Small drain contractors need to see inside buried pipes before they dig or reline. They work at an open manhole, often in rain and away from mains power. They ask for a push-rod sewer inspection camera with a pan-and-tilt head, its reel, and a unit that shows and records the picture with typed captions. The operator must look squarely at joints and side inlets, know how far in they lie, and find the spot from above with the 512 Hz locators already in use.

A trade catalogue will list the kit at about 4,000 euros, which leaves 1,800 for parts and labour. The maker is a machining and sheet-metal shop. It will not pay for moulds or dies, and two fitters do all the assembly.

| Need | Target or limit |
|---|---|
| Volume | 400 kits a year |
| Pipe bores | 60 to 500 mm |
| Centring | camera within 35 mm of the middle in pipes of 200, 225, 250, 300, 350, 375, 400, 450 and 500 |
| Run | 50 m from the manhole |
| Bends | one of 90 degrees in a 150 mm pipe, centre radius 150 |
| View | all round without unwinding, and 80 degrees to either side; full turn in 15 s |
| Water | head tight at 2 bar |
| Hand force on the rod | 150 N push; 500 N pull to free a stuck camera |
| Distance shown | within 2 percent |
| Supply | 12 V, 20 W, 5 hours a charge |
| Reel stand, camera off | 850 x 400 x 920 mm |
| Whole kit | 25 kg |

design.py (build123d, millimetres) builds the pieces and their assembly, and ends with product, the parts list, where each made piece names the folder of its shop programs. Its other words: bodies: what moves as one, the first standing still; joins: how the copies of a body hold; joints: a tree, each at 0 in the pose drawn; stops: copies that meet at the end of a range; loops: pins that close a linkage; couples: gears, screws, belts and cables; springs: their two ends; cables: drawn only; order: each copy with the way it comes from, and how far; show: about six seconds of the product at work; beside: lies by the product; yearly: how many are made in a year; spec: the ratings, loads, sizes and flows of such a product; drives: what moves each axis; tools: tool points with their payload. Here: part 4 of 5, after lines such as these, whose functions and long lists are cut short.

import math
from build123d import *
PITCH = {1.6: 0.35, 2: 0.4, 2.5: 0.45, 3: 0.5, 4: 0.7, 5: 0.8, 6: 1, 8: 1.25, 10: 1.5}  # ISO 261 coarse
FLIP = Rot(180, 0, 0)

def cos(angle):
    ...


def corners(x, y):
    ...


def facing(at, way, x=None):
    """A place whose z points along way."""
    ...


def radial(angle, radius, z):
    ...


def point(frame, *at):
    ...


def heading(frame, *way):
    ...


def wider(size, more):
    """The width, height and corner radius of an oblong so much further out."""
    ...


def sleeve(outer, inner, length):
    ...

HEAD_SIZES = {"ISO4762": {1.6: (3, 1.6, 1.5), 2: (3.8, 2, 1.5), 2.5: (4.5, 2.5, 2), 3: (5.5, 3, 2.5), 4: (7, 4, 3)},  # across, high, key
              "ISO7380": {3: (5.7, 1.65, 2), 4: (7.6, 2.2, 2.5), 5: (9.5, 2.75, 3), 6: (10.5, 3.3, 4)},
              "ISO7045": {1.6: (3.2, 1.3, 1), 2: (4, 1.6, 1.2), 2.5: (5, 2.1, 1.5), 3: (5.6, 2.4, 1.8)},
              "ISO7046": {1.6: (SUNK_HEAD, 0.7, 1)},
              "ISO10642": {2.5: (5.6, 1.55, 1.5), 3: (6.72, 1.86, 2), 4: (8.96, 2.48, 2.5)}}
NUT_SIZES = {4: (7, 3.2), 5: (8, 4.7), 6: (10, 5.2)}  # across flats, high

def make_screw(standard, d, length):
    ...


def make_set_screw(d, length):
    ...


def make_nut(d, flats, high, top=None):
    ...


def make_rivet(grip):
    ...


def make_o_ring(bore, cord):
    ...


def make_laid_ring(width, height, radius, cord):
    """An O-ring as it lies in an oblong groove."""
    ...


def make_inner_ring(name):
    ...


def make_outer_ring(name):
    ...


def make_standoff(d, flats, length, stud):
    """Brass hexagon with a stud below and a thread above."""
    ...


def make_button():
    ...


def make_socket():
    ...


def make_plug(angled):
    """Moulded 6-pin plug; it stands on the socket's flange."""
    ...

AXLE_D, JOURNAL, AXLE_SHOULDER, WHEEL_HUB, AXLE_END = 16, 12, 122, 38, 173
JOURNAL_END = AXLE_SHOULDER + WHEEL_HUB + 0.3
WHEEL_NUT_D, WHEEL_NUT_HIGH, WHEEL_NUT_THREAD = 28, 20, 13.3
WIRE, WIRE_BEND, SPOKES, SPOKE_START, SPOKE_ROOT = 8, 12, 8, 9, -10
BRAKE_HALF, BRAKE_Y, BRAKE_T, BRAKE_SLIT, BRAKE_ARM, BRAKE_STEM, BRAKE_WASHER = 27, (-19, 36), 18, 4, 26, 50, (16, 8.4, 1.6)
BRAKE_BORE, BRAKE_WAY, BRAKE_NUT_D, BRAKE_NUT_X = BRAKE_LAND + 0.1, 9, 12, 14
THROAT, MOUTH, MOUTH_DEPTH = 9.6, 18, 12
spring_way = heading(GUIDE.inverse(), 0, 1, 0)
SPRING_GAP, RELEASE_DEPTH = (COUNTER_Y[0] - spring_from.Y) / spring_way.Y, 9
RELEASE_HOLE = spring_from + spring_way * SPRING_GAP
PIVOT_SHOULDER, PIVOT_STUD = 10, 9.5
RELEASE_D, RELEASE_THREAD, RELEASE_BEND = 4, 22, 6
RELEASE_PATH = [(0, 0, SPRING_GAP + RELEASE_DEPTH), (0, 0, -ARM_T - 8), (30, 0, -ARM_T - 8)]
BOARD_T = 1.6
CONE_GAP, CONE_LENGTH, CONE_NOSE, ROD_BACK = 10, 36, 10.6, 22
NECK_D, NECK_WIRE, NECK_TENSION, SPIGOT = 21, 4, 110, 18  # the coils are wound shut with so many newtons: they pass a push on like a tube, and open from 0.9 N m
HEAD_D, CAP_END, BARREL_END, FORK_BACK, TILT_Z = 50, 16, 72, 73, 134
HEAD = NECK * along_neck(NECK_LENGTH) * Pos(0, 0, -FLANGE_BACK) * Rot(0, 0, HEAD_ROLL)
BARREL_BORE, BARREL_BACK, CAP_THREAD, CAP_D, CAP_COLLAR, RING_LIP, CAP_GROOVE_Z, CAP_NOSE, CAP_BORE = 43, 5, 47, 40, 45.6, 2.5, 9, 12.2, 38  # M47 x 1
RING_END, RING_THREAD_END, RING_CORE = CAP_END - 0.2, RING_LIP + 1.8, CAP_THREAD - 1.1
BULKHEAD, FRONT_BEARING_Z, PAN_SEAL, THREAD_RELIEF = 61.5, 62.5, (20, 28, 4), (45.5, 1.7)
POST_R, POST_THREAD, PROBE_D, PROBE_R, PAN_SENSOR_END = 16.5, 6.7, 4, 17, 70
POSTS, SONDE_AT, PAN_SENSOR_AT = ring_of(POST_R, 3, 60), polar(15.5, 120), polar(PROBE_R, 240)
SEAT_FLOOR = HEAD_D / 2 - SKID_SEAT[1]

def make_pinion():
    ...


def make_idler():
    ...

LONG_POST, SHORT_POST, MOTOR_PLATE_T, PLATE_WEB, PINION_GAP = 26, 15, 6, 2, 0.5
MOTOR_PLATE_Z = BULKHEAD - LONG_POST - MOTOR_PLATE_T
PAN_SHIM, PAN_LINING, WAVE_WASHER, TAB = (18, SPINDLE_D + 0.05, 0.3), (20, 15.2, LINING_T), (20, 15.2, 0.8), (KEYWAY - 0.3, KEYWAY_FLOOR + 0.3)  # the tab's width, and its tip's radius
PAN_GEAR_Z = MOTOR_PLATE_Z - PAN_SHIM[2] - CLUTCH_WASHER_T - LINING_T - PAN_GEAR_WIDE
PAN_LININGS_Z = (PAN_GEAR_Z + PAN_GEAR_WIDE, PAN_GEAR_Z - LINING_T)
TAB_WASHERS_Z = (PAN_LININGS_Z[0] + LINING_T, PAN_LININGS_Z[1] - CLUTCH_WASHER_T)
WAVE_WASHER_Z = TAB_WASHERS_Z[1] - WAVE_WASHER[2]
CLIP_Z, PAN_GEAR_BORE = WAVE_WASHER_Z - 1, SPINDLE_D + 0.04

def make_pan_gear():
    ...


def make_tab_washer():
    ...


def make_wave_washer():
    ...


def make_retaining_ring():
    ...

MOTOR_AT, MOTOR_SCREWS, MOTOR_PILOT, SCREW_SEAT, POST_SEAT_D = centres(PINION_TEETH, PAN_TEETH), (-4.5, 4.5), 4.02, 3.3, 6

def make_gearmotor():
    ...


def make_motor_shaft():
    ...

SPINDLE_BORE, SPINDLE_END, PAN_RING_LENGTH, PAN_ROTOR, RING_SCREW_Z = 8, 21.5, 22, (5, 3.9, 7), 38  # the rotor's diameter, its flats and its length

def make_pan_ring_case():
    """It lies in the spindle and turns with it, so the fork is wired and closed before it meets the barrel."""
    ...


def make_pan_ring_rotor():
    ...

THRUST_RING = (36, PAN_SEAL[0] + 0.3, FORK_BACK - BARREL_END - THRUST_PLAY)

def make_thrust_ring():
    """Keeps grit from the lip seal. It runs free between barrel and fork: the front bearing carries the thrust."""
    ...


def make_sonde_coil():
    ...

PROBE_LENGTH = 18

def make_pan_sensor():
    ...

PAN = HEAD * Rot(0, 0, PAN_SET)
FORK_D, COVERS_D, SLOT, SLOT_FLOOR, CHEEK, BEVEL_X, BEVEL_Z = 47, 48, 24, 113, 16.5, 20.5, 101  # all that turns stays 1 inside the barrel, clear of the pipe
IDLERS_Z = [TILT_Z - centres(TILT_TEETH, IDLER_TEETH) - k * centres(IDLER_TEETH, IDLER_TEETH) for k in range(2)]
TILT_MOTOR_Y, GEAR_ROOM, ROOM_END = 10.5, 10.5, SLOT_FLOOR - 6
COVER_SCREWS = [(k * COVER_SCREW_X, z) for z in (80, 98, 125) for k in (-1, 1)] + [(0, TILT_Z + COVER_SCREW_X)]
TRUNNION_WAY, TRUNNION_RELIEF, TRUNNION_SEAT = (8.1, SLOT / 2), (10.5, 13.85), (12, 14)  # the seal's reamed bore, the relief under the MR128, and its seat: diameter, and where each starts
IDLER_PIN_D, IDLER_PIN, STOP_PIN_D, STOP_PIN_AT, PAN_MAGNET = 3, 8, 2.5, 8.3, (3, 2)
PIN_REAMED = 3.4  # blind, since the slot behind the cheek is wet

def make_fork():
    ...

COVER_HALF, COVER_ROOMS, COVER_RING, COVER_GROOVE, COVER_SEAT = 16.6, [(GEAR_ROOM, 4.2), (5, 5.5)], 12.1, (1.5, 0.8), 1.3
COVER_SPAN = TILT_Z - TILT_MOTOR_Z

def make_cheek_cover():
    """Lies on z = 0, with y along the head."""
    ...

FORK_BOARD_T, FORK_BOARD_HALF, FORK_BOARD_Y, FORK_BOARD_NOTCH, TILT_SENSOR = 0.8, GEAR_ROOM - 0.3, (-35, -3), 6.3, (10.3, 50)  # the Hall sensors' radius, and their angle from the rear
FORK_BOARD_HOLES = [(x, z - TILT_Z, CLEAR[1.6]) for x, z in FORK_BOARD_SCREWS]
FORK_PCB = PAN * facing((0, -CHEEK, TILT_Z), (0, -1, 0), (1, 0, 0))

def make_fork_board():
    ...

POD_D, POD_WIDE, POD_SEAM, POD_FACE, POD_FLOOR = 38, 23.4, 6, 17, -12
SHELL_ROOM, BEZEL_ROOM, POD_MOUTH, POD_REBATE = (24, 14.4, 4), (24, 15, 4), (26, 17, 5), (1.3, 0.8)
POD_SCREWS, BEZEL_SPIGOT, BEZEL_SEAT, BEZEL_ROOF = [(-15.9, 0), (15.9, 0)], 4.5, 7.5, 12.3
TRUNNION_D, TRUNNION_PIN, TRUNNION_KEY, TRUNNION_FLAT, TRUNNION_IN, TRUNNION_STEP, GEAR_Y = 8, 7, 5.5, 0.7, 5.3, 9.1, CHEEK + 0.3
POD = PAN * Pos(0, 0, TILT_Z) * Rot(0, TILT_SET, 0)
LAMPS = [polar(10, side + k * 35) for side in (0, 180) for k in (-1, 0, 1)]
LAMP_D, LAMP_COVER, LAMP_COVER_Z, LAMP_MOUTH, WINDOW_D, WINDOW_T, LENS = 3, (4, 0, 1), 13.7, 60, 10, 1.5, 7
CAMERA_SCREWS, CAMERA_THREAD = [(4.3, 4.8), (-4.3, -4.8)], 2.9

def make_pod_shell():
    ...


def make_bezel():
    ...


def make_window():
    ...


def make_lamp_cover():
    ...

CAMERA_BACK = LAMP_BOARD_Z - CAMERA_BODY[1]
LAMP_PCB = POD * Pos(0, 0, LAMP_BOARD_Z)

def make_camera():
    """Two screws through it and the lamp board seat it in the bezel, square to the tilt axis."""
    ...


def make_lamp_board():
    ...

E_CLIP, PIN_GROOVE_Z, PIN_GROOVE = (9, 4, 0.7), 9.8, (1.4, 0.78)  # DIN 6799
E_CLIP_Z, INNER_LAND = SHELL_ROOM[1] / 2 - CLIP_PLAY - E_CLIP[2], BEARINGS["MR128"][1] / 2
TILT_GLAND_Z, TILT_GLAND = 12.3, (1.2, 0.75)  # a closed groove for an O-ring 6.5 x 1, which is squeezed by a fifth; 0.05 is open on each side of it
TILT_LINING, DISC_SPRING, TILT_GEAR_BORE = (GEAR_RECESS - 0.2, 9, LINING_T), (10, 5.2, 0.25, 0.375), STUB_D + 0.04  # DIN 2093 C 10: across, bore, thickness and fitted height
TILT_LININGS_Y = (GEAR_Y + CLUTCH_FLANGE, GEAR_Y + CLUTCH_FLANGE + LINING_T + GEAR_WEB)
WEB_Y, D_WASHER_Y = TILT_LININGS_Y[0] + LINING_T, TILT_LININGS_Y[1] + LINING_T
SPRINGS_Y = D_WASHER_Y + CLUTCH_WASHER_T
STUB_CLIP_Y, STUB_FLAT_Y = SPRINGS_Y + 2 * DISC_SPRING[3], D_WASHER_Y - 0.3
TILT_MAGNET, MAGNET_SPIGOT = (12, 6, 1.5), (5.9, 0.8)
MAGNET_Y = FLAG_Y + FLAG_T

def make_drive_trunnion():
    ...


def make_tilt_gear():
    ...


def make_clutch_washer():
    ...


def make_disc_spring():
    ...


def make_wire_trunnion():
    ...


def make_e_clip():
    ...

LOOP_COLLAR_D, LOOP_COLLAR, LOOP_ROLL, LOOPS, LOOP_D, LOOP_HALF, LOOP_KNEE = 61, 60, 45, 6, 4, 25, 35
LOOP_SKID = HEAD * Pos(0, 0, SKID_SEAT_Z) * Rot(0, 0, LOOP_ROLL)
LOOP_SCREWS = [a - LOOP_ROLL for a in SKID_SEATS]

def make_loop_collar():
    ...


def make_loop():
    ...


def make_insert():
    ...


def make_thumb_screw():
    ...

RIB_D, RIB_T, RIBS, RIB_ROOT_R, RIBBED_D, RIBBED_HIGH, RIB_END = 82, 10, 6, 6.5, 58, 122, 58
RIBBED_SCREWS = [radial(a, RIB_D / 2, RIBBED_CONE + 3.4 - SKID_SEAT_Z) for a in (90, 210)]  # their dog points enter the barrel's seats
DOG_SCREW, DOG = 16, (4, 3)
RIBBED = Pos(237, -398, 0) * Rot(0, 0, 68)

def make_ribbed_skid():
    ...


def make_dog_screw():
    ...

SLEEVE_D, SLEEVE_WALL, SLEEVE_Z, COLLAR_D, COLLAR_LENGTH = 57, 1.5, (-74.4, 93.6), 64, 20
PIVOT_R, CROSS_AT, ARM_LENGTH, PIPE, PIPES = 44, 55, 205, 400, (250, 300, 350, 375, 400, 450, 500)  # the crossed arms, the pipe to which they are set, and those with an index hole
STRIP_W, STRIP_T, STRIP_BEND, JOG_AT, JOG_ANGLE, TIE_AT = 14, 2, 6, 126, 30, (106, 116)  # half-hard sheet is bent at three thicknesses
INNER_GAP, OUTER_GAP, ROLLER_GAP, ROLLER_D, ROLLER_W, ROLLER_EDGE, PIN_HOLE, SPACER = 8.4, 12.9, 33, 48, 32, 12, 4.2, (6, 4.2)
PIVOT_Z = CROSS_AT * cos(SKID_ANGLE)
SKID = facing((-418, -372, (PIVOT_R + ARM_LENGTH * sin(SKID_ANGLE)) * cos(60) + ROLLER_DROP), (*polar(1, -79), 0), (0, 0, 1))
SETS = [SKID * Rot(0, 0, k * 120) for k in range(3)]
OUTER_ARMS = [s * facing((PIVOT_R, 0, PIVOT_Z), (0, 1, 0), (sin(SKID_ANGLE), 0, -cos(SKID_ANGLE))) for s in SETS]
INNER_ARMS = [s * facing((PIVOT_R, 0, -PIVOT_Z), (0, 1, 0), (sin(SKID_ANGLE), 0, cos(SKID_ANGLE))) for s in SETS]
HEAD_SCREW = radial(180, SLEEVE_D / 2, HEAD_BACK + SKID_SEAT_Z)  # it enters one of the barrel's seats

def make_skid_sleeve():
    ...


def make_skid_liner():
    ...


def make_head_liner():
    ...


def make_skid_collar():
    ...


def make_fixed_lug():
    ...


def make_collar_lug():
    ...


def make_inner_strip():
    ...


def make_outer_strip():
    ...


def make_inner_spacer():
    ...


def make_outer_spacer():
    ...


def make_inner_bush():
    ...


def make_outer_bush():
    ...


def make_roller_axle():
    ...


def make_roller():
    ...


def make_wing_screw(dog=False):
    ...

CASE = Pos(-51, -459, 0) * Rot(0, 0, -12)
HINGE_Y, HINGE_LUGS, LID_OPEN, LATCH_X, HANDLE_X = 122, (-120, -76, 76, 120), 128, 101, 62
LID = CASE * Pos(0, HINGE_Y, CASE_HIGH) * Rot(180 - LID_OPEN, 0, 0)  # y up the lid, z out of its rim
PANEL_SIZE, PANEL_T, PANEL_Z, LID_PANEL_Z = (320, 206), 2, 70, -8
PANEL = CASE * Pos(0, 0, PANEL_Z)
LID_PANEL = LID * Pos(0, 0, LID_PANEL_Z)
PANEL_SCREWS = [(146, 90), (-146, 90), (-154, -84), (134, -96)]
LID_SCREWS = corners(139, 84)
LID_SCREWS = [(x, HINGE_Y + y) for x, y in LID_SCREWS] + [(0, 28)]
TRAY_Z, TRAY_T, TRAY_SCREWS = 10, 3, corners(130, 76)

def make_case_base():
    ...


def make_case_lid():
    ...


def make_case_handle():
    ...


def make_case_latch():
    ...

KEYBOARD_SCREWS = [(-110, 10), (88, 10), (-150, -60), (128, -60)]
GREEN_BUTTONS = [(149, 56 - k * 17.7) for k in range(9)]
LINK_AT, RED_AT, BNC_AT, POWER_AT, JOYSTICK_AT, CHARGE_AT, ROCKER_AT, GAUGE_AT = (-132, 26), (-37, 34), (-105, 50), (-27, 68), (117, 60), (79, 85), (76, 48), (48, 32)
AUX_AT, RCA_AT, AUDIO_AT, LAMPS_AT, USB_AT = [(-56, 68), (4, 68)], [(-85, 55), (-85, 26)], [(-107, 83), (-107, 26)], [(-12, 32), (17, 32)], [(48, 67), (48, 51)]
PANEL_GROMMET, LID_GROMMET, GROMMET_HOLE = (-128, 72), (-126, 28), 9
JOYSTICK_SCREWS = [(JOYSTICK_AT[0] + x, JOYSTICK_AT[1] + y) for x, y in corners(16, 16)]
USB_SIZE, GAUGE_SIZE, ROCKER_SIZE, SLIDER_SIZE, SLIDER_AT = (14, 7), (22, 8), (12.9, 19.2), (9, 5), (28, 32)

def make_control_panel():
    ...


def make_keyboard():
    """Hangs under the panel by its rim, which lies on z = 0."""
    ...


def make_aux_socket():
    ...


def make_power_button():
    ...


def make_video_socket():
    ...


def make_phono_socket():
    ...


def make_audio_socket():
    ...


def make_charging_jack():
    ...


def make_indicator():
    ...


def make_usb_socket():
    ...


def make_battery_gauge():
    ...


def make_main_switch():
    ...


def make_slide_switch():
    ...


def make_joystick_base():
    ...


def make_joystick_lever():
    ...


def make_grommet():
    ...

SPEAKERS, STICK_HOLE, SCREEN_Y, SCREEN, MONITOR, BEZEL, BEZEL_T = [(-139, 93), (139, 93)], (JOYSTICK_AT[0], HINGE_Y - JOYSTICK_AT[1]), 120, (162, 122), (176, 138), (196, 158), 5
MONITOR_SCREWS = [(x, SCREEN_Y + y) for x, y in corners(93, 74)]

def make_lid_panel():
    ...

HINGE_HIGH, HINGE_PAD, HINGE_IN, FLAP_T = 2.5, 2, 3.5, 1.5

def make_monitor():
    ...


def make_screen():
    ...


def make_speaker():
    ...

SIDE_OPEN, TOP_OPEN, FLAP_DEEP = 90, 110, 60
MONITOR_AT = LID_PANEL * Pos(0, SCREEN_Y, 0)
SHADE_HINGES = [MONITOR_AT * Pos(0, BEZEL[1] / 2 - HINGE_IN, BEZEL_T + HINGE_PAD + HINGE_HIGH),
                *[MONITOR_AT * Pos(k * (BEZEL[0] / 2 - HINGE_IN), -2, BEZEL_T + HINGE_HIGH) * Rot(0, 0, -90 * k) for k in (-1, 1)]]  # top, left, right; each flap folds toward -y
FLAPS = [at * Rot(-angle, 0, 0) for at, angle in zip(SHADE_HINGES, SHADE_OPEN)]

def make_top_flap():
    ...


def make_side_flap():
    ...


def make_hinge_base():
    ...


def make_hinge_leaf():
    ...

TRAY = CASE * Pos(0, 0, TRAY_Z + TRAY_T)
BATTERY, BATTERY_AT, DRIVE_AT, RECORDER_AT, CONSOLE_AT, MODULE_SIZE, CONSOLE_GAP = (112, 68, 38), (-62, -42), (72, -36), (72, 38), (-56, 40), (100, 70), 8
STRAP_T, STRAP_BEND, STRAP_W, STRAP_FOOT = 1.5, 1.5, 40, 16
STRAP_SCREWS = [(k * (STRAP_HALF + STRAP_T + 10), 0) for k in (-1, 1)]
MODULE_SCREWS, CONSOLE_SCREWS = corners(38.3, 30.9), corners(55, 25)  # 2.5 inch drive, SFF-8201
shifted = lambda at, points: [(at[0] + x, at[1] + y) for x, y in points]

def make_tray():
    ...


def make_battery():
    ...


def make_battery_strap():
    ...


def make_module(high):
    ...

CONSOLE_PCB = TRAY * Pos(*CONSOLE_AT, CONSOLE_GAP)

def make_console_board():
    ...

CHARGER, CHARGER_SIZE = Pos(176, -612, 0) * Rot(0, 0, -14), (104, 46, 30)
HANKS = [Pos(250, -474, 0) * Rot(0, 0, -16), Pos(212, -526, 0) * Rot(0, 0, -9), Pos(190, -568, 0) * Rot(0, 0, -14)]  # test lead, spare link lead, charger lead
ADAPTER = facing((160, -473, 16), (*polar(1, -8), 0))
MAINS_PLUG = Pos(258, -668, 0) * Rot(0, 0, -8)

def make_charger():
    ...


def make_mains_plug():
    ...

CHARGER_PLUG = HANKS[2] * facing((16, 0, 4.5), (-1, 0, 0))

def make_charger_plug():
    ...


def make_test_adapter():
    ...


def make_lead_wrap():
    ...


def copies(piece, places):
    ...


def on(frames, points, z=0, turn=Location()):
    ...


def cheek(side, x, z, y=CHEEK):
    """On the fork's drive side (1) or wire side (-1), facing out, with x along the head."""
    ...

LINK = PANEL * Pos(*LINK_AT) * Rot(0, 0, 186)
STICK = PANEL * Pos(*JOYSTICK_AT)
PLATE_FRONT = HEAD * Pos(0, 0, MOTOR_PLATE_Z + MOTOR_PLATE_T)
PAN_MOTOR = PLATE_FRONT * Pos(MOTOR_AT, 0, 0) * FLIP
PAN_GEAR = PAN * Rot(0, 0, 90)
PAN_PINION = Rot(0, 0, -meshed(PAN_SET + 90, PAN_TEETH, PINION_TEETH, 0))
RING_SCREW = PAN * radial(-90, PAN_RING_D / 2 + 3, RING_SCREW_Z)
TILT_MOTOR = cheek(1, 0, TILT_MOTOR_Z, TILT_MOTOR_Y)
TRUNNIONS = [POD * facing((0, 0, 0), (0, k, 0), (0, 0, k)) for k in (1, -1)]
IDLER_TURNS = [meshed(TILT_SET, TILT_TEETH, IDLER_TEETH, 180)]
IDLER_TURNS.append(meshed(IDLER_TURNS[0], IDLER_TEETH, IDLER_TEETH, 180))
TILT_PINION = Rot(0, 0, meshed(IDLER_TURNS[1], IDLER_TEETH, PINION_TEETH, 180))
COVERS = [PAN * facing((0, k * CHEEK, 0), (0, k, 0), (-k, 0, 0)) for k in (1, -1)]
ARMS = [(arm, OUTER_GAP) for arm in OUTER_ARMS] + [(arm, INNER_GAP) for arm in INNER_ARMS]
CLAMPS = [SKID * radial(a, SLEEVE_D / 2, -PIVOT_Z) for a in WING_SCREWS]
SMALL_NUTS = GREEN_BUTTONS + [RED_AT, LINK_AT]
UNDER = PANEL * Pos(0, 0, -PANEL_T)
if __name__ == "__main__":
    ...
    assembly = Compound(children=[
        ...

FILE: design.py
        *copies(make_screw("ISO4762", 1.6, 4), on([PAN_MOTOR, TILT_MOTOR], [(0, y) for y in MOTOR_SCREWS], PLATE_WEB)),  # Motor screw
        *copies(make_pinion(), [PAN_MOTOR * Pos(0, 0, MOTOR_PLATE_T + PINION_GAP) * PAN_PINION, TILT_MOTOR * Pos(0, 0, GEAR_Y - TILT_MOTOR_Y) * TILT_PINION]),  # Pinion
        PAN * Pos(0, 0, SPINDLE_END) * make_pan_ring_case(),  # Pan slip ring-1
        HEAD * Pos(0, 0, SPINDLE_END) * make_pan_ring_rotor(),  # Pan slip ring rotor-1
        RING_SCREW * make_set_screw(3, 3),  # Pan ring screw-1
        PLATE_FRONT * Pos(*SONDE_AT) * FLIP * make_sonde_coil(),  # Sonde coil-1
        HEAD * Pos(*PAN_SENSOR_AT, PAN_SENSOR_END - PROBE_LENGTH) * make_pan_sensor(),  # Pan sensor-1
        PAN * make_fork(),  # Fork-1
        PAN * Pos(0, 0, FORK_BACK - THRUST_RING[2]) * make_thrust_ring(),  # Thrust ring-1
        PAN * Pos(0, 0, MOTOR_PLATE_Z - PAN_SHIM[2]) * sleeve(*PAN_SHIM),  # Pan shim-1
        *copies(make_tab_washer(), [PAN_GEAR * Pos(0, 0, z) for z in TAB_WASHERS_Z]),  # Tab washer
        *copies(sleeve(*PAN_LINING), [PAN * Pos(0, 0, z) for z in PAN_LININGS_Z]),  # Pan lining
        PAN_GEAR * Pos(0, 0, PAN_GEAR_Z) * make_pan_gear(),  # Pan gear-1
        PAN * Pos(0, 0, WAVE_WASHER_Z) * make_wave_washer(),  # Wave washer-1
        PAN * Pos(0, 0, CLIP_Z) * make_retaining_ring(),  # Retaining ring-1
        PAN * Pos(PROBE_R, 0, FORK_BACK) * sleeve(PAN_MAGNET[0], 0, PAN_MAGNET[1]),  # Pan magnet-1
        TILT_MOTOR * make_gearmotor(),  # Tilt motor-1
        TILT_MOTOR * TILT_PINION * make_motor_shaft(),  # Tilt motor shaft-1
        *copies(sleeve(IDLER_PIN_D, 0, IDLER_PIN), [cheek(1, 0, z, CHEEK - PIN_REAMED) for z in IDLERS_Z]),  # Idler pin
        *copies(make_idler(), [cheek(1, 0, z, GEAR_Y) * Rot(0, 0, turn) for z, turn in zip(IDLERS_Z, IDLER_TURNS)]),  # Idler
        *copies(make_o_ring(TRUNNION_D - 2 * TILT_GLAND[1], 1), [at * Pos(0, 0, TILT_GLAND_Z + TILT_GLAND[0] / 2) for at in TRUNNIONS]),  # Trunnion seal
        *copies(make_inner_ring("MR128"), [cheek(k, 0, TILT_Z, TRUNNION_SEAT[1]) for k in (1, -1)]),  # Tilt bearing inner
        *copies(make_outer_ring("MR128"), [cheek(k, 0, TILT_Z, TRUNNION_SEAT[1]) for k in (1, -1)]),  # Tilt bearing outer
        cheek(-1, 0, TILT_Z + STOP_PIN_AT, CHEEK - PIN_REAMED) * sleeve(STOP_PIN_D, 0, 6),  # Stop pin-1
        FORK_PCB * make_fork_board(),  # Fork board-1
        *copies(make_screw("ISO4762", 1.6, 4), on(FORK_PCB, [p[:2] for p in FORK_BOARD_HOLES], FORK_BOARD_T)),  # Fork board screw
        *copies(make_cheek_cover(), COVERS),  # Cheek cover
        *copies(make_laid_ring(2 * COVER_RING, COVER_SPAN + 2 * COVER_RING, COVER_RING, 1), [at * Pos(0, TILT_Z - COVER_SPAN / 2, COVER_GROOVE[1] / 2) for at in COVERS]),  # Cover seal
        *copies(make_screw("ISO7046", 1.6, 5), on(COVERS, COVER_SCREWS, COVER_SEAT)),  # Cover screw
        TRUNNIONS[0] * make_drive_trunnion(),  # Drive trunnion-1
        TRUNNIONS[0] * Pos(0, 0, GEAR_Y) * make_tilt_gear(),  # Tilt gear-1
        *copies(sleeve(*TILT_LINING), [TRUNNIONS[0] * Pos(0, 0, y) for y in TILT_LININGS_Y]),  # Tilt lining
        TRUNNIONS[0] * Pos(0, 0, D_WASHER_Y) * make_clutch_washer(),  # Clutch washer-1
        *copies(make_disc_spring(), [TRUNNIONS[0] * Pos(0, 0, SPRINGS_Y), TRUNNIONS[0] * Pos(0, 0, STUB_CLIP_Y) * FLIP]),  # Disc spring
        TRUNNIONS[1] * make_wire_trunnion(),  # Wire trunnion-1
        *copies(make_o_ring(5, 1), [at * Pos(0, 0, PIN_GROOVE_Z + PIN_GROOVE[0] / 2) for at in TRUNNIONS]),  # Pin seal
        *copies(make_e_clip(), [*[POD * facing((0, k * E_CLIP_Z, 0), (0, k, 0), (0, 0, -1)) for k in (1, -1)], TRUNNIONS[0] * Pos(0, 0, STUB_CLIP_Y)]),  # E-clip
        TRUNNIONS[1] * Pos(0, 0, MAGNET_Y) * sleeve(*TILT_MAGNET),  # Tilt magnet-1
        POD * make_pod_shell(),  # Pod shell-1
        POD * make_bezel(),  # Bezel-1
        POD * Pos(0, 0, POD_SEAM - POD_REBATE[1] / 2) * make_laid_ring(*wider(POD_MOUTH, 0.5), 1),  # Pod seal-1
        *copies(make_screw("ISO7046", 1.6, 5), on(POD, POD_SCREWS, BEZEL_SEAT)),  # Pod screw
        POD * Pos(0, 0, POD_FACE - WINDOW_T) * make_window(),  # Window-1
        *copies(make_lamp_cover(), on(POD, LAMPS, LAMP_COVER_Z)),  # Lamp cover
        LAMP_PCB * make_lamp_board(),  # Lamp board-1
        POD * make_camera(),  # Camera-1
        *copies(make_screw("ISO4762", 1.6, 12), on(POD, CAMERA_SCREWS, CAMERA_BACK, FLIP)),  # Camera screw
        LOOP_SKID * make_loop_collar(),  # Loop collar-1
        *copies(make_loop(), [LOOP_SKID * Rot(0, 0, k * 360 / LOOPS) for k in range(LOOPS)]),  # Loop
        *copies(make_insert(), [LOOP_SKID * radial(a, LOOP_COLLAR_D / 2 - 0.2, 0) for a in LOOP_SCREWS]),  # Loop insert
        *copies(make_thumb_screw(), [LOOP_SKID * radial(a, SEAT_FLOOR, 0) for a in LOOP_SCREWS]),  # Thumb screw
        RIBBED * make_ribbed_skid(),  # Ribbed skid-1
        *copies(make_dog_screw(), [RIBBED * at * Pos(0, 0, SEAT_FLOOR + DOG_SCREW - RIB_D / 2) for at in RIBBED_SCREWS]),  # Ribbed skid screw
        SKID * make_skid_sleeve(),  # Skid sleeve-1
        SKID * Pos(0, 0, SLEEVE_Z[1]) * make_skid_liner(),  # Skid liner-1
        SKID * Pos(0, 0, SLEEVE_Z[0]) * FLIP * make_head_liner(),  # Head liner-1
        SKID * HEAD_SCREW * make_nut(5, *NUT_SIZES[5]),  # Head nut-1
        SKID * HEAD_SCREW * Pos(0, 0, SEAT_FLOOR + 10 - SLEEVE_D / 2) * make_set_screw(5, 10),  # Head screw-1
        *copies(make_fixed_lug(), [s * Pos(PIVOT_R, 0, PIVOT_Z) for s in SETS]),  # Fixed lug
        SKID * Pos(0, 0, -PIVOT_Z) * make_skid_collar(),  # Skid collar-1
        *copies(make_collar_lug(), [s * Pos(PIVOT_R, 0, -PIVOT_Z) for s in SETS]),  # Collar lug
        *copies(make_nut(5, *NUT_SIZES[5]), [at * Pos(0, 0, (COLLAR_D - SLEEVE_D) / 2) for at in CLAMPS]),  # Collar nut
        *copies(make_wing_screw(), CLAMPS[:2]),  # Wing screw
        CLAMPS[2] * make_wing_screw(dog=True),  # Index screw-1
        *copies(make_outer_strip(), [arm * turn * Pos(0, 0, OUTER_GAP / 2) for arm in OUTER_ARMS for turn in (Location(), FLIP)]),  # Outer strip
        *copies(make_inner_strip(), [arm * turn * Pos(0, 0, INNER_GAP / 2) for arm in INNER_ARMS for turn in (Location(), FLIP)]),  # Inner strip
        *copies(make_outer_spacer(), [arm * Pos(x, 0, -OUTER_GAP / 2) for arm in OUTER_ARMS for x in TIE_AT]),  # Outer spacer
        *copies(make_inner_spacer(), [arm * Pos(x, 0, -INNER_GAP / 2) for arm in INNER_ARMS for x in TIE_AT]),  # Inner spacer
        *copies(make_outer_bush(), [arm * Pos(x, 0, -OUTER_GAP / 2) for arm in OUTER_ARMS for x in (0, CROSS_AT)]),  # Outer bush
        *copies(make_inner_bush(), [arm * Pos(0, 0, -INNER_GAP / 2) for arm in INNER_ARMS]),  # Inner bush
        *copies(make_rivet(OUTER_GAP + 2 * STRIP_T), [arm * Pos(x, 0, OUTER_GAP / 2 + STRIP_T) for arm in OUTER_ARMS for x in (0, CROSS_AT, *TIE_AT)]),  # Outer rivet
        *copies(make_rivet(INNER_GAP + 2 * STRIP_T), [arm * Pos(x, 0, INNER_GAP / 2 + STRIP_T) for arm in INNER_ARMS for x in (0, *TIE_AT)]),  # Inner rivet
        *copies(make_roller_axle(), [arm * Pos(ARM_LENGTH, 0, -ROLLER_GAP / 2) for arm, _ in ARMS]),  # Roller axle
        *copies(make_rivet(ROLLER_GAP + 2 * STRIP_T), [arm * Pos(ARM_LENGTH, 0, ROLLER_GAP / 2 + STRIP_T) for arm, _ in ARMS]),  # Roller rivet
        *copies(make_roller(), [arm * Pos(ARM_LENGTH, 0, 0) for arm, _ in ARMS]),  # Roller
        CASE * make_case_base(),  # Case base-1
        LID * make_case_lid(),  # Case lid-1
        CASE * Pos(0, -117, 56) * Rot(46, 0, 0) * make_case_handle(),  # Case handle-1
        *copies(make_case_latch(), [CASE * Pos(k * LATCH_X, -117, 68) * Rot(76, 0, 0) for k in (-1, 1)]),  # Case latch
        TRAY * Pos(0, 0, -TRAY_T) * make_tray(),  # Tray-1
        *copies(make_screw("ISO7380", 4, 8), on(TRAY, TRAY_SCREWS)),  # Tray screw
        TRAY * Pos(*BATTERY_AT) * make_battery(),  # Battery-1
        TRAY * Pos(*BATTERY_AT) * make_battery_strap(),  # Battery strap-1
        *copies(make_screw("ISO7045", 3, 5), on(TRAY, shifted(BATTERY_AT, STRAP_SCREWS), STRAP_T)),  # Strap screw
        TRAY * Pos(*DRIVE_AT) * make_module(7),  # Drive-1
        TRAY * Pos(*RECORDER_AT) * make_module(14),  # Recorder-1
        *copies(make_screw("ISO7045", 3, 6), on(TRAY, shifted(DRIVE_AT, MODULE_SCREWS) + shifted(RECORDER_AT, MODULE_SCREWS), -TRAY_T, FLIP)),  # Module screw
        *copies(make_standoff(3, 5.5, CONSOLE_GAP, 5), on(TRAY, shifted(CONSOLE_AT, CONSOLE_SCREWS))),  # Console standoff
        CONSOLE_PCB * make_console_board(),  # Console board-1
        *copies(make_screw("ISO7045", 3, 6), on(CONSOLE_PCB, CONSOLE_SCREWS, BOARD_T)),  # Console screw
        UNDER * make_control_panel(),  # Control panel-1
        *copies(make_screw("ISO7045", 3, 8), on(PANEL, PANEL_SCREWS) + on(LID_PANEL, LID_SCREWS)),  # Panel screw
        UNDER * make_keyboard(),  # Keyboard-1
        *copies(make_screw("ISO7045", 2.5, 6), on(PANEL, KEYBOARD_SCREWS + JOYSTICK_SCREWS)),  # Control screw
        *copies(make_button(), on(PANEL, GREEN_BUTTONS)),  # Green button
        PANEL * Pos(*RED_AT) * make_button(),  # Red button-1
        *copies(make_nut(12, 14, 2.5), on(UNDER, SMALL_NUTS[:-1], 0, FLIP)),  # Button nut
        LINK * make_socket(),  # Link socket-1
        UNDER * Pos(*LINK_AT) * FLIP * make_nut(12, 15, 2.5),  # Socket nut-1
        LINK * Pos(0, 0, 1.5) * make_plug(True),  # Link plug-1
        *copies(make_aux_socket(), on(PANEL, AUX_AT)),  # Aux socket
        PANEL * Pos(*POWER_AT) * make_power_button(),  # Power button-1
        *copies(make_nut(16, 19, 3), on(UNDER, [*AUX_AT, POWER_AT], 0, FLIP)),  # Large nut
        PANEL * Pos(*BNC_AT) * make_video_socket(),  # Video socket-1
        UNDER * Pos(*BNC_AT) * FLIP * make_nut(10, 13, 2.5),  # Video nut-1
        *copies(make_phono_socket(), on(PANEL, RCA_AT)),  # Phono socket
        *copies(make_audio_socket(), on(PANEL, AUDIO_AT)),  # Audio socket
        *copies(make_nut(6, 10, 3), on(UNDER, RCA_AT + AUDIO_AT, 0, FLIP)),  # Jack nut
        PANEL * Pos(*CHARGE_AT) * make_charging_jack(),  # Charging jack-1
        UNDER * Pos(*CHARGE_AT) * FLIP * make_nut(8, 13, 4),  # Charging nut-1
        *copies(make_indicator(), on(UNDER, LAMPS_AT, -1)),  # Indicator
        *copies(make_usb_socket(), on(PANEL, USB_AT)),  # USB socket
        PANEL * Pos(*GAUGE_AT) * make_battery_gauge(),  # Battery gauge-1
        PANEL * Pos(*ROCKER_AT) * make_main_switch(),  # Main switch-1
        PANEL * Pos(*SLIDER_AT) * make_slide_switch(),  # Microphone switch-1
        STICK * Pos(0, 0, -PANEL_T) * make_joystick_base(),  # Joystick-1
        STICK * make_joystick_lever(),  # Joystick lever-1
        *copies(make_grommet(), [PANEL * Pos(*PANEL_GROMMET), LID_PANEL * Pos(*LID_GROMMET)]),  # Grommet
        LID_PANEL * Pos(0, 0, -PANEL_T) * make_lid_panel(),  # Lid panel-1
        MONITOR_AT * make_monitor(),  # Monitor-1
        MONITOR_AT * Pos(0, 0, BEZEL_T - 3) * make_screen(),  # Screen-1
        *copies(make_screw("ISO7045", 2.5, 5), on(LID_PANEL, MONITOR_SCREWS, -PANEL_T, FLIP)),  # Monitor screw
        *copies(make_speaker(), on(LID_PANEL, SPEAKERS)),  # Speaker
        *copies(make_hinge_base(), SHADE_HINGES),  # Hinge base
        *copies(make_hinge_leaf(), FLAPS),  # Hinge leaf
        FLAPS[0] * Pos(0, 0, HINGE_HIGH) * make_top_flap(),  # Top flap-1
        *copies(make_side_flap(), [FLAPS[1] * Pos(0, 0, HINGE_HIGH), FLAPS[2] * Pos(0, 0, HINGE_HIGH + FLAP_T) * Rot(0, 180, 0)]),  # Side flap
        CHARGER * make_charger(),  # Charger-1
        CHARGER_PLUG * make_charger_plug(),  # Charger plug-1
        MAINS_PLUG * make_mains_plug(),  # Mains plug-1
        ADAPTER * make_test_adapter(),  # Test adapter-1
        *copies(make_lead_wrap(), HANKS[:2]),  # Lead wrap
    ])


# ---------------------------------------------------------------- the product
STEEL, ALU, ALU_SHEET, BRASS, ACETAL = "stainless steel 304", "aluminium 6061-T6", "aluminium 5052-H32", "brass C360", "acetal (POM)"
GREY, BLACK, YELLOW, BLUE, WHITE = "#a4a8a6 paint", "black plastic", "#e0c91c plastic", "#1f47b4 plastic", "white plastic"
MADE = {
    (STEEL, "stainless steel"): ["Base frame", "Upper frame", "Crush sleeve", "Axle", "Hub plate", "Hub shaft", "Spoke", "Hoop", "Anchor bar", "Arm bracket", "Guide arm", "Guide tube", "Pivot lug", "Wheel post",
                                 "Release lever", "Counter spring", "Rod cone", "Neck flange", "Rear cap", "Cap ring", "Barrel", "Fork", "Cheek cover", "Drive trunnion", "Wire trunnion", "Pod shell", "Bezel", "Skid sleeve",
                                 "Skid collar", "Fixed lug", "Collar lug", "Outer spacer", "Inner spacer", "Roller axle", "Brake bush", "Core ferrule", "Tab washer", "Clutch washer"],
    (ALU, "aluminium"): ["Wheel nut", "Near housing", "Far housing", "Measuring wheel", "Post spacer", "Motor plate"],
    (ALU, GREY): ["Hub box", "Counter housing", "Wheel cover"],
    (ALU_SHEET, GREY): ["Hub box lid", "Counter lid"],
    (ALU_SHEET, "aluminium"): ["Tray", "Battery strap"],
    (ALU_SHEET, "#6b6f72 paint"): ["Control panel"],
    (ALU_SHEET, "#d5d9d6 paint"): ["Lid panel"],
    (ALU_SHEET, "black paint"): ["Top flap", "Side flap"],
    ("stainless spring steel 301", "stainless steel"): ["Outer strip", "Inner strip"],  # half-hard sheet, which yields at 760 MPa
    (BRASS, "brass"): ["Guide bush", "Pinion", "Idler", "Pan gear", "Tilt gear"],
    ("phosphor bronze", "bronze"): ["Outer bush", "Inner bush"],
    (ACETAL, WHITE): ["Thrust ring", "Ribbed skid", "Skid liner", "Head liner"],
    ("phenolic laminate", BLACK): ["Brake clamp"],
    ("PA6", WHITE): ["Loop"],
    (ACETAL, "#e6dfa0 plastic"): ["Roller"],
    (ACETAL, BLACK): ["Loop collar", "Hub drive sleeve"],
    ("FR4", "green plastic"): ["Head board", "Fork board", "Lamp board", "Counter board", "Console board"],
}
STANDARD = {
    "ISO7380 M6x45": ["Foot bolt"], "DIN1587 M6": ["Dome nut"], "ISO4017 M6x45": ["Axle bolt"], "ISO4017 M6x35": ["Bracket bolt"], "ISO4017 M6x30": ["Hub bolt"], "ISO7040 M6": ["Axle lock nut", "Hub lock nut"],
    "ISO7380 M4x20": ["Near housing screw"], "ISO7380 M4x12": ["Far housing screw"], "ISO7380 M5x30": ["Brake clamp screw"], "ISO7380 M5x20": ["Arm screw"], "ISO7380 M4x10": ["Post screw"],
    "ISO4017 M4x6": ["Bush screw"], "ISO7380 M4x8": ["Tray screw"], "ISO10642 M4x10": ["Wheel cover screw"],
    "ISO7040 M5": ["Arm nut"], "ISO10511 M4": ["Spring nut"], "ISO7089 M4": ["Spring washer"], "ISO7089 M8": ["Brake washer"], "NYLON M6": ["Pivot washer"], "ISO4032 M5": ["Head nut", "Collar nut"], "INSERT M5x5": ["Loop insert"],
    "ISO4026 M3x3": ["Pan ring screw"], "ISO4026 M3x5": ["Hub drive screw"], "ISO4026 M5x10": ["Head screw"],
    "ISO7045 M2.5x5": ["Head board screw", "Counter board screw", "Monitor screw"], "ISO7045 M2.5x6": ["Control screw"], "ISO7045 M2.5x8": ["Hub lid screw", "Counter lid screw"],
    "ISO7045 M3x5": ["Hub ring screw", "Strap screw"], "ISO7045 M3x6": ["Console screw", "Module screw"], "ISO7045 M3x8": ["Panel screw"],
    "ISO4762 M1.6x4": ["Motor screw", "Fork board screw"], "ISO4762 M1.6x12": ["Camera screw"], "ISO4762 M2.5x8": ["Flange screw"], "ISO4762 M2.5x30": ["Boss screw"], "DIN6799 4": ["E-clip"],
    "ISO4035 M6x0.75": ["Jack nut"], "ISO4035 M8x1": ["Charging nut"], "JACK 5.5x2.1": ["Charging jack"], "LED 3": ["Indicator"],
    "BEARING 6804": ["Hub bearing inner", "Hub bearing outer"], "BEARING 688": ["Wheel bearing inner", "Wheel bearing outer"], "BEARING 6802": ["Pan bearing inner", "Pan bearing outer"],  # stainless, 2RS
    "ORING 16x1.5": ["Flange seal"], "ORING 40x1.5": ["Cap seal"], "ORING 23x1.5": ["Pilot seal"], "ORING 9x1": ["Rod seal"], "ORING 6.5x1": ["Trunnion seal"], "ORING 5x1": ["Pin seal"],
    "MAGNET 3x2": ["Pan magnet"], "ISO2338 3x20": ["Cone pin"], "ISO2338 3x8": ["Idler pin"], "ISO2338 2.5x6": ["Stop pin"], "ISO2338 2x8": ["Flange dowel"], "ISO2338 2x5": ["Cap pin"],
    "RIVET 4x16.9": ["Outer rivet"], "RIVET 4x12.4": ["Inner rivet"], "RIVET 4x37": ["Roller rivet"],
}


def thread(male, d, start, end, pitch=None):
    return {"male": male, "d": d, "pitch": pitch or PITCH[d], "from": [*start], "to": [*end]}


def tapped(d, places, z0, z1):
    return [thread(False, d, (*p, z0), (*p, z1)) for p in places]


def along_z(male, d, z0, z1, pitch=None):
    return thread(male, d, (0, 0, z0), (0, 0, z1), pitch)


def unit(name, finish, material, grams, *threads, **more):
    return {"bought": name, "finish": finish, "material": material, "grams": grams, **({"threads": [*threads]} if threads else {}), **more}


MOTOR, PUSH_ROD, CASE_NAME = "N20 DC gear motor 12 V 380:1, 0.3 A stall", "fibreglass push cable 9 mm, 6 cores of 0.5 mm2, 60 m", "waterproof ABS equipment case 338 x 224 x 122"
PAN_SLIP, HUB_SLIP, MONITOR_NAME = "capsule slip ring 7.9 mm, 12 ways, 1 A", "capsule slip ring 22 mm, 6 ways, 2 A", "8 inch LCD monitor 9 to 15 V, 6 W"
STICK_NAME, HINGE_NAME, PLUG_NAME = "two-axis joystick, sprung to centre", "self-adhesive torque hinge 50 mm, 0.1 N m", "moulded 6-pin plug M12"
BUTTON_THREAD, PLUG_THREAD = along_z(True, 12, 0, -9, 0.75), along_z(False, 12, 0, 6.6, 1)
BOUGHT = {
    "Tube plug": unit("ribbed tube plug 19 x 1.5", BLACK, "LDPE", 2),
    "Foot pad": unit("clip-on tube foot 19", "black rubber", "rubber EPDM", 4),
    "Grip": unit("foam grip 19 x 29 x 110", "black rubber", "foam", 8),
    "Lead bush": unit("rubber cable bush 4 x 8", "black rubber", "rubber EPDM", 0.4),
    "Strap": unit("hook-and-loop strap 28 x 700", BLACK, "PA6", 15, flexible=True),
    "Cable tie": unit("cable tie 4 x 100", WHITE, "PA6", 0.5, flexible=True), "Lead tie": unit("cable tie 3 x 100", WHITE, "PA6", 0.3, flexible=True),
    "Wheel": unit("trolley wheel 186 x 32, solid tyre, bore 12", BLACK, "PP", 380),
    "Brake knob": unit("star knob DIN 6336 M8 x 50, stainless stem", BLACK, "PA6", 35, along_z(True, 8, 0, -BRAKE_STEM)),
    "Brake nut": unit("cross dowel M8, 12 x 17", "brass", BRASS, 11, along_z(False, 8, -BRAKE_NUT_D / 2, BRAKE_NUT_D / 2)),
    "Hub seal": unit("shaft lip seal 26 x 32 x 4 NBR", "black rubber", "rubber NBR", 2), "Hub wave spring": unit("stainless wave spring 26.5 x 31.5, free 9, 100 N at 5", "stainless steel", "stainless spring steel 301", 3),
    "Seal washer": unit("bonded sealing washer M4, NBR on stainless", "stainless steel", STEEL, 0.4),
    "Hub lid seal": unit("O-ring 62 x 1.5 NBR", "black rubber", "rubber NBR", 0.4), "Counter lid seal": unit("O-ring 60 x 1.5 NBR", "black rubber", "rubber NBR", 0.4),
    "Pivot bush": unit("dry-running plain bush 6 x 8 x 8", "grey plastic", ACETAL, 0.3),
    "Rod clamp": unit("stainless cable tie 4.6 x 100", "stainless steel", STEEL, 2, flexible=True), "Rod cushion": unit("rubber sleeve 9 x 17 x 16", "black rubber", "rubber EPDM", 3),
    "Rod coil": unit(PUSH_ROD, YELLOW, "fibreglass", 6300), "Rod tail": unit("push cable 9 mm, inner end", YELLOW, "fibreglass", 11), "Rod end": unit("push cable 9 mm, outer end, stripped to its 4.5 glass core", YELLOW, "fibreglass", 24),
    "Tail connector": unit("in-line 6-pin connector, mated", "stainless steel", BRASS, 45),
    "Hub slip ring": unit(HUB_SLIP, BLACK, "ABS", 12), "Hub slip ring rotor": unit(HUB_SLIP, BLACK, "ABS", 5),

    "Pan slip ring": unit(PAN_SLIP, BLACK, "ABS", 5), "Pan slip ring rotor": unit(PAN_SLIP, BLACK, "ABS", 1),
    "Rotor plug": unit("in-line 6-pin connector 10 mm, mated, 2 A", BLACK, "PA6", 4),
    "Lead sleeve": unit("silicone cable sleeve 3.2 x 5.2 x 6", "black rubber", "silicone", 0.1), "Rope stop": unit("swaged ball 4.8 on 1.6 mm wire rope, full strength", "stainless steel", "stainless steel 316", 0.4),
    "Socket": unit("6-pin panel socket M12, 5 A", "chrome", BRASS, 7, along_z(True, 12, 0, -6, 1), along_z(True, 12, 1.5, 8, 1)),
    "Straight plug": unit(PLUG_NAME, BLUE, "PVC", 12, PLUG_THREAD), "Angled plug": unit(PLUG_NAME + ", angled", BLUE, "PVC", 16, PLUG_THREAD),
    "Link socket": unit("6-pin panel socket, push-pull, 5 A", "chrome", BRASS, 7, along_z(True, 12, 0, -6, 1)), "Link plug": unit("moulded 6-pin plug, angled, push-on", BLUE, "PVC", 16),
    "Pivot screw": unit("shoulder screw ISO 7379 6 x 10, M5", "stainless steel", STEEL, 6, along_z(True, 5, 0, -PIVOT_STUD)),
    "Counter button": unit("sealed push button 12 mm", "#14803c plastic", "PC", 4, BUTTON_THREAD),
    "Green button": unit("sealed push button 12 mm", "#14803c plastic", "PC", 4, BUTTON_THREAD), "Red button": unit("sealed push button 12 mm, red", "#c0181e plastic", "PC", 4, BUTTON_THREAD),
    "Ring magnet": unit("neodymium ring magnet 26 x 20 x 3, 8 poles, epoxy-coated", "blackened steel", "neodymium", 5),
    "Neck spring": unit(f"close-wound stainless coil spring 21 x 4 x 173, initial tension {NECK_TENSION} N", "stainless steel", "stainless spring steel 301", 220, flexible=True),
    "Neck plug": unit("6-pin connector insert 12 mm, keyed, pins", BLACK, "PBT-GF30", 2), "Head socket": unit("6-pin connector insert 12 mm, keyed, sockets", BLACK, "PBT-GF30", 1),
    **{f"{name} standoff": unit(f"brass standoff M2.5 x {length}, male-female", "brass", BRASS, grams, along_z(True, 2.5, 0, -6), along_z(False, 2.5, length, length - 7))
       for name, length, grams in (("Short", SHORT_POST, 2), ("Long", LONG_POST, 3.5))},
    "Console standoff": unit("brass standoff M3 x 8, male-female", "brass", BRASS, 2, along_z(True, 3, 0, -5), along_z(False, 3, CONSOLE_GAP, 2)),
    **{f"{axis} motor": unit(MOTOR, "zinc steel", "steel DC01", 9, *tapped(1.6, [(0, y) for y in MOTOR_SCREWS], 0, -3)) for axis in ("Pan", "Tilt")},
    **{f"{axis} motor shaft": unit(MOTOR, "stainless steel", "stainless steel 420", 1) for axis in ("Pan", "Tilt")},
    "Sonde coil": unit("ferrite-cored coil 9 x 20, 100 mH, for the 512 Hz sonde", "copper", "copper", 7),
    "Pan sensor": unit("Hall switch probe 4 mm, 5 V", BLACK, "PBT-GF30", 0.5),
    "Pan seal": unit("PTFE rotary lip seal 20 x 28 x 4, 10 bar, 0.07 N m", "dark grey plastic", "PTFE", 1.8, flexible=True),
    "Wave washer": unit("wave washer 15.2 x 20 x 0.3, free 1.4, 60 N at 0.8", "stainless steel", "stainless spring steel 301", 0.3, flexible=True),
    "Pan shim": unit("shim ring 15 x 18 x 0.3, picked from a set of 0.3 to 0.8 in steps of 0.05", "stainless steel", STEEL, 0.2),
    "Pan lining": unit("fibre friction washer 15.2 x 20 x 0.4, friction 0.3", "brown plastic", "phenolic laminate", 0.1), "Tilt lining": unit("fibre friction washer 9 x 14.8 x 0.4, friction 0.3", "brown plastic", "phenolic laminate", 0.1),
    "Disc spring": unit("disc spring DIN 2093 C 10 x 5.2 x 0.25, free 0.55, 52 N at 0.375", "blackened steel", "spring steel", 0.1, flexible=True),
    "Tilt magnet": unit("neodymium ring magnet 12 x 6 x 1.5, N42, magnetised across", "chrome", "neodymium", 1),
    "Retaining ring": unit("circlip DIN 471 15 x 1", "blackened steel", "spring steel", 0.7, flexible=True),
    **{f"Tilt bearing {ring}": unit("ball bearing MR128, 8 x 12 x 2.5", "stainless steel", "stainless steel 420", grams) for ring, grams in (("inner", 0.3), ("outer", 0.5))},
    **dict.fromkeys(("Cover screw", "Pod screw"), unit("countersunk screw ISO 7046 M1.6 x 5, A2", "stainless steel", STEEL, 0.1, along_z(True, 1.6, -HEAD_SIZES["ISO7046"][1.6][1], -5))),
    "Cover seal": unit("O-ring 51 x 1 NBR", "black rubber", "rubber NBR", 0.2), "Pod seal": unit("O-ring 24 x 1 NBR", "black rubber", "rubber NBR", 0.1),
    "Window": unit("sapphire window 10 x 1.5", "clear", "glass", 0.5), "Lamp cover": unit("sapphire window 4 x 1", "clear", "glass", 0.05),
    "Camera": unit("1/4 inch CMOS camera module 12.5 mm, 120 degree lens, 6 to 16 V, 0.8 W", BLACK, "ABS", 3),
    "Ribbed skid screw": unit("dog-point set screw ISO 4028 M6 x 16, A2, with locking patch", "stainless steel", STEEL, 2.6, along_z(True, 6, 0, DOG[1] - DOG_SCREW)),
    "Thumb screw": unit("nylon thumb screw M5 x 10", WHITE, "PA6", 0.6, along_z(True, 5, 0, 10)),
    "Wing screw": unit("wing screw DIN 316 M5 x 12", "stainless steel", STEEL, 6, along_z(True, 5, 0, 12)), "Index screw": unit("wing screw M5 x 12 with dog point", "stainless steel", STEEL, 6, along_z(True, 5, 0, 12)),
    # the threads in the case's bosses are brass inserts
    "Case base": unit(CASE_NAME, BLACK, "ABS", 620, *tapped(3, PANEL_SCREWS, PANEL_Z - PANEL_T, PANEL_Z - PANEL_T - 7), *tapped(4, TRAY_SCREWS, TRAY_Z, TRAY_Z - 7)),
    "Case lid": unit(CASE_NAME, BLACK, "ABS", 400, *tapped(3, LID_SCREWS, LID_PANEL_Z - PANEL_T, LID_PANEL_Z - PANEL_T - 7)),
    "Case handle": unit(CASE_NAME, BLACK, "ABS", 45), "Case latch": unit(CASE_NAME, BLACK, "ABS", 12),
    "Battery": unit("lithium-ion battery pack 3S4P 12 V 8.8 Ah with protection and thermistor", BLUE, "PVC", 570),
    "Drive": unit("2.5 inch solid-state drive 128 GB, 5 V 1.5 W", "dark grey paint", ALU, 45, *tapped(3, MODULE_SCREWS, 0, 4)),
    "Recorder": unit("video recorder module with text overlay and microphone, 9 to 15 V, 4 W", "aluminium", ALU, 110, *tapped(3, MODULE_SCREWS, 0, 4)),
    "Keyboard": unit("waterproof panel-mount USB keyboard", BLACK, "ABS", 260, *tapped(2.5, KEYBOARD_SCREWS, 0, -5)),
    "Button nut": unit("panel nut M12 x 0.75", "chrome", BRASS, 1, along_z(False, 12, 0, 2.5, 0.75)), "Socket nut": unit("panel nut M12 x 1", "chrome", BRASS, 2, along_z(False, 12, 0, 2.5, 1)),
    "Large nut": unit("panel nut M16 x 1", "chrome", BRASS, 3, along_z(False, 16, 0, 3, 1)), "Video nut": unit("panel nut M10 x 0.75", "chrome", BRASS, 1, along_z(False, 10, 0, 2.5, 0.75)),
    "Aux socket": unit("4-pin panel socket GX16", "chrome", BRASS, 12, along_z(True, 16, 0, -7, 1)),
    "Power button": unit("metal push button 16 mm", "stainless steel", STEEL, 14, along_z(True, 16, 0, -14, 1)),
    "Video socket": unit("BNC panel socket", "chrome", BRASS, 8, along_z(True, 10, 0, -9, 0.75)),
    "Phono socket": unit("RCA panel socket", "gold", BRASS, 4, along_z(True, 6, 0, -7, 0.75)), "Audio socket": unit("3.5 mm panel socket", "chrome", BRASS, 2, along_z(True, 6, 0, -9, 0.75)),
    "USB socket": unit("snap-in USB A socket", "chrome", "PA6", 4), "Battery gauge": unit("snap-in LED battery gauge 12 V", "#e8d83c plastic", "ABS", 4),
    "Main switch": unit("rocker switch 21 x 15, 6 A", BLACK, "PA6", 4), "Microphone switch": unit("snap-in slide switch 11 x 7, 0.3 A", BLACK, "PA6", 1),
    "Joystick": unit(STICK_NAME, BLACK, "PA6", 40, *tapped(2.5, corners(16, 16), 0, -6)), "Joystick lever": unit(STICK_NAME, BLACK, "PA6", 6),
    "Grommet": unit("rubber grommet 5 x 9", "black rubber", "rubber EPDM", 1),
    "Monitor": unit(MONITOR_NAME, BLACK, "ABS", 330, *tapped(2.5, [(x, y - SCREEN_Y) for x, y in MONITOR_SCREWS], 0, 4)), "Screen": unit(MONITOR_NAME, "#3a4a68 plastic", "glass", 70),
    "Speaker": unit("speaker 30 mm with grille, 8 ohm 0.5 W", BLACK, "ABS", 9),
    "Hinge base": unit(HINGE_NAME, BLACK, "PC", 2), "Hinge leaf": unit(HINGE_NAME, BLACK, "PC", 1),
    "Charger": unit("battery charger 12.6 V 1.5 A, double insulated", BLACK, "PC-ABS V0", 190), "Mains plug": unit("moulded Europlug", BLACK, "PVC", 25), "Charger plug": unit("moulded DC plug 5.5 x 2.1", BLACK, "PVC", 5),
    "Test adapter": unit("head test lead's connector", "stainless steel", ALU, 35), "Lead wrap": unit("hook-and-loop cable wrap", BLUE, "fabric", 2),
}
PIECES = {**{name: {"folder": name.lower().replace(" ", "_"), "material": material, "finish": finish} for (material, finish), names in MADE.items() for name in names},
          **{name: {"bought": size} for size, names in STANDARD.items() for name in names}, **BOUGHT}
for name in (n for size, names in STANDARD.items() if size.startswith(("ISO", "DIN", "RIVET")) for n in names):
    PIECES[name]["finish"] = "stainless steel"  # A2
for name, planned in {
    "Barrel": [along_z(True, CAP_THREAD, BARREL_BACK, CAP_END - THREAD_RELIEF[1], 1)], "Cap ring": [along_z(False, CAP_THREAD, RING_THREAD_END, RING_END, 1)],
    "Axle": [along_z(True, 10, k * (JOURNAL_END + 2.5), k * AXLE_END) for k in (-1, 1)], "Wheel nut": [along_z(False, 10, 0, WHEEL_NUT_THREAD)],
    "Release lever": [along_z(True, 4, RELEASE_PATH[0][2], RELEASE_PATH[0][2] - RELEASE_THREAD)],
    "Counter housing": [thread(False, 4, RELEASE_HOLE, RELEASE_HOLE + spring_way * (RELEASE_DEPTH + 1.5))],
}.items():
    PIECES[name]["threads"] = planned
PIECES["Loop"]["set"] = True


def nth(name, *numbers):
    return [f"{name}-{k}" for k in numbers]


def each(name, count):
    return nth(name, *range(1, count + 1))


def its(name, k, count):
    """The copies of the k-th set, where each set has so many."""
    return nth(name, *range(count * (k - 1) + 1, count * k + 1))


def single(*names):
    return [f"{name}-1" for name in names]


def axis_of(frame, way=(0, 0, 1), at=(0, 0, 0)):
    return {"at": point(frame, *at), "axis": heading(frame, *way)}


def joint(name, kind, carrier, moves, frame, way=(0, 0, 1), **more):
    return {"name": name, "type": kind, "on": carrier, "moves": moves, **axis_of(frame, way), **more}


BODIES = {
    "frame": single("Base frame", "Upper frame"),
    "cage": single("Hub shaft", "Lead bush", "Hoop", "Anchor bar", "Rod tail", "Tail connector", "Rod coil", "Hub slip ring rotor", "Hub drive sleeve", "Hub drive screw", "Rotor plug")
            + each("Spoke", SPOKES) + each("Lead tie", 2) + each("Rod clamp", 2) + each("Rod cushion", 2) + each("Hub bearing inner", 2),
    "near wheel": ["Wheel-1"], "far wheel": ["Wheel-2"], "brake knob": ["Brake knob-1"],
    "counter": single("Counter housing", "Counter lid", "Counter lid seal", "Counter board", "Wheel post", "Post screw", "Post spacer", "Wheel cover", "Wheel cover screw", "Boss screw", "Pivot screw", "Pivot washer", "Release lever",
                      "Spring washer", "Spring nut") + ["Socket-3", "Straight plug-2", "Seal washer-5"] + each("Counter lid screw", 4) + each("Counter button", 2) + each("Counter board screw", 2) + each("Wheel bearing inner", 2),
    "measuring wheel": single("Measuring wheel", "Ring magnet") + each("Wheel bearing outer", 2),
    "rod": single("Rod end", "Core ferrule", "Rod cone", "Rod seal", "Cone pin", "Rope stop", "Lead sleeve"),
    "barrel": single("Barrel", "Neck spring", "Neck flange", "Neck plug", "Flange seal", "Flange dowel", "Rear cap", "Cap pin", "Cap ring", "Head socket", "Cap seal", "Pan seal", "Motor plate", "Head board", "Pan motor",
                     "Pan slip ring rotor", "Sonde coil", "Pan sensor", "Loop collar") + ["Rope stop-2", "Lead sleeve-2"] + each("Flange screw", 3) + each("Pan bearing outer", 2) + each("Short standoff", 3)
              + each("Long standoff", 3) + each("Head board screw", 3) + each("Motor screw", 2) + each("Loop", LOOPS) + each("Loop insert", 2) + each("Thumb screw", 2),
    "pan pinion": single("Pan motor shaft", "Pinion"),
    "fork": single("Fork", "Thrust ring", "Pan shim", "Pan gear", "Wave washer", "Retaining ring", "Pan magnet", "Pan slip ring", "Pan ring screw", "Tilt motor", "Stop pin", "Fork board") + nth("Motor screw", 3, 4)
            + each("Fork board screw", 2) + each("Pan bearing inner", 2) + each("Tab washer", 2) + each("Pan lining", 2) + each("Idler pin", 2) + each("Tilt bearing outer", 2) + each("Cheek cover", 2) + each("Cover seal", 2) + each("Cover screw", 14),
    "tilt pinion": ["Tilt motor shaft-1", "Pinion-2"], "front idler": ["Idler-1"], "rear idler": ["Idler-2"],
    "pod": single("Pod shell", "Bezel", "Drive trunnion", "Wire trunnion", "Pod seal", "Window", "Lamp board", "Camera", "Tilt magnet", "Tilt gear", "Clutch washer") + each("Pin seal", 2) + each("Trunnion seal", 2)
           + each("E-clip", 3) + each("Tilt lining", 2) + each("Disc spring", 2) + each("Tilt bearing inner", 2) + each("Pod screw", 2) + each("Lamp cover", 6) + each("Camera screw", 2),
    "skid": single("Skid sleeve", "Head nut", "Head screw", "Skid liner", "Head liner") + each("Fixed lug", 3), "skid collar": ["Skid collar-1"] + each("Collar lug", 3) + each("Collar nut", 3) + each("Wing screw", 2),
    "index screw": ["Index screw-1"],
    **{f"outer arm {k}": [*its("Outer strip", k, 2), *its("Outer spacer", k, 2), *its("Outer bush", k, 2), *its("Outer rivet", k, 4), f"Roller axle-{k}", f"Roller rivet-{k}"] for k in (1, 2, 3)},
    **{f"inner arm {k}": [*its("Inner strip", k, 2), *its("Inner spacer", k, 2), *its("Inner bush", k, 1), *its("Inner rivet", k, 3), f"Roller axle-{k + 3}", f"Roller rivet-{k + 3}"] for k in (1, 2, 3)},
    **{f"roller {k}": nth("Roller", k) for k in range(1, 7)},
    "lid": single("Case lid", "Lid panel", "Monitor", "Screen") + ["Grommet-2"] + nth("Panel screw", *range(5, 10)) + each("Monitor screw", 4) + each("Speaker", 2) + each("Hinge base", 3),
    "top flap": ["Top flap-1", "Hinge leaf-1"], "left flap": ["Side flap-1", "Hinge leaf-2"], "right flap": ["Side flap-2", "Hinge leaf-3"],
    "stick": ["Joystick lever-1"], "link plug": ["Link plug-1"],
}
FEED_HOME = -CONE_GAP - MOUTH_DEPTH * (MOUTH - CONE_NOSE) / (MOUTH - THROAT)
FEED_OUT = 215
COLLAR_RANGE = [PIVOT_Z + z for z in (SLEEVE_Z[0] + COLLAR_LENGTH / 2, HEAD_SCREW.position.Z - NUT_SIZES[5][0] / 2 / cos(30) - COLLAR_LENGTH / 2)]  # 189 to 514 over the rollers
SIDES_FOLDED = {"left flap": SIDE_OPEN, "right flap": SIDE_OPEN}
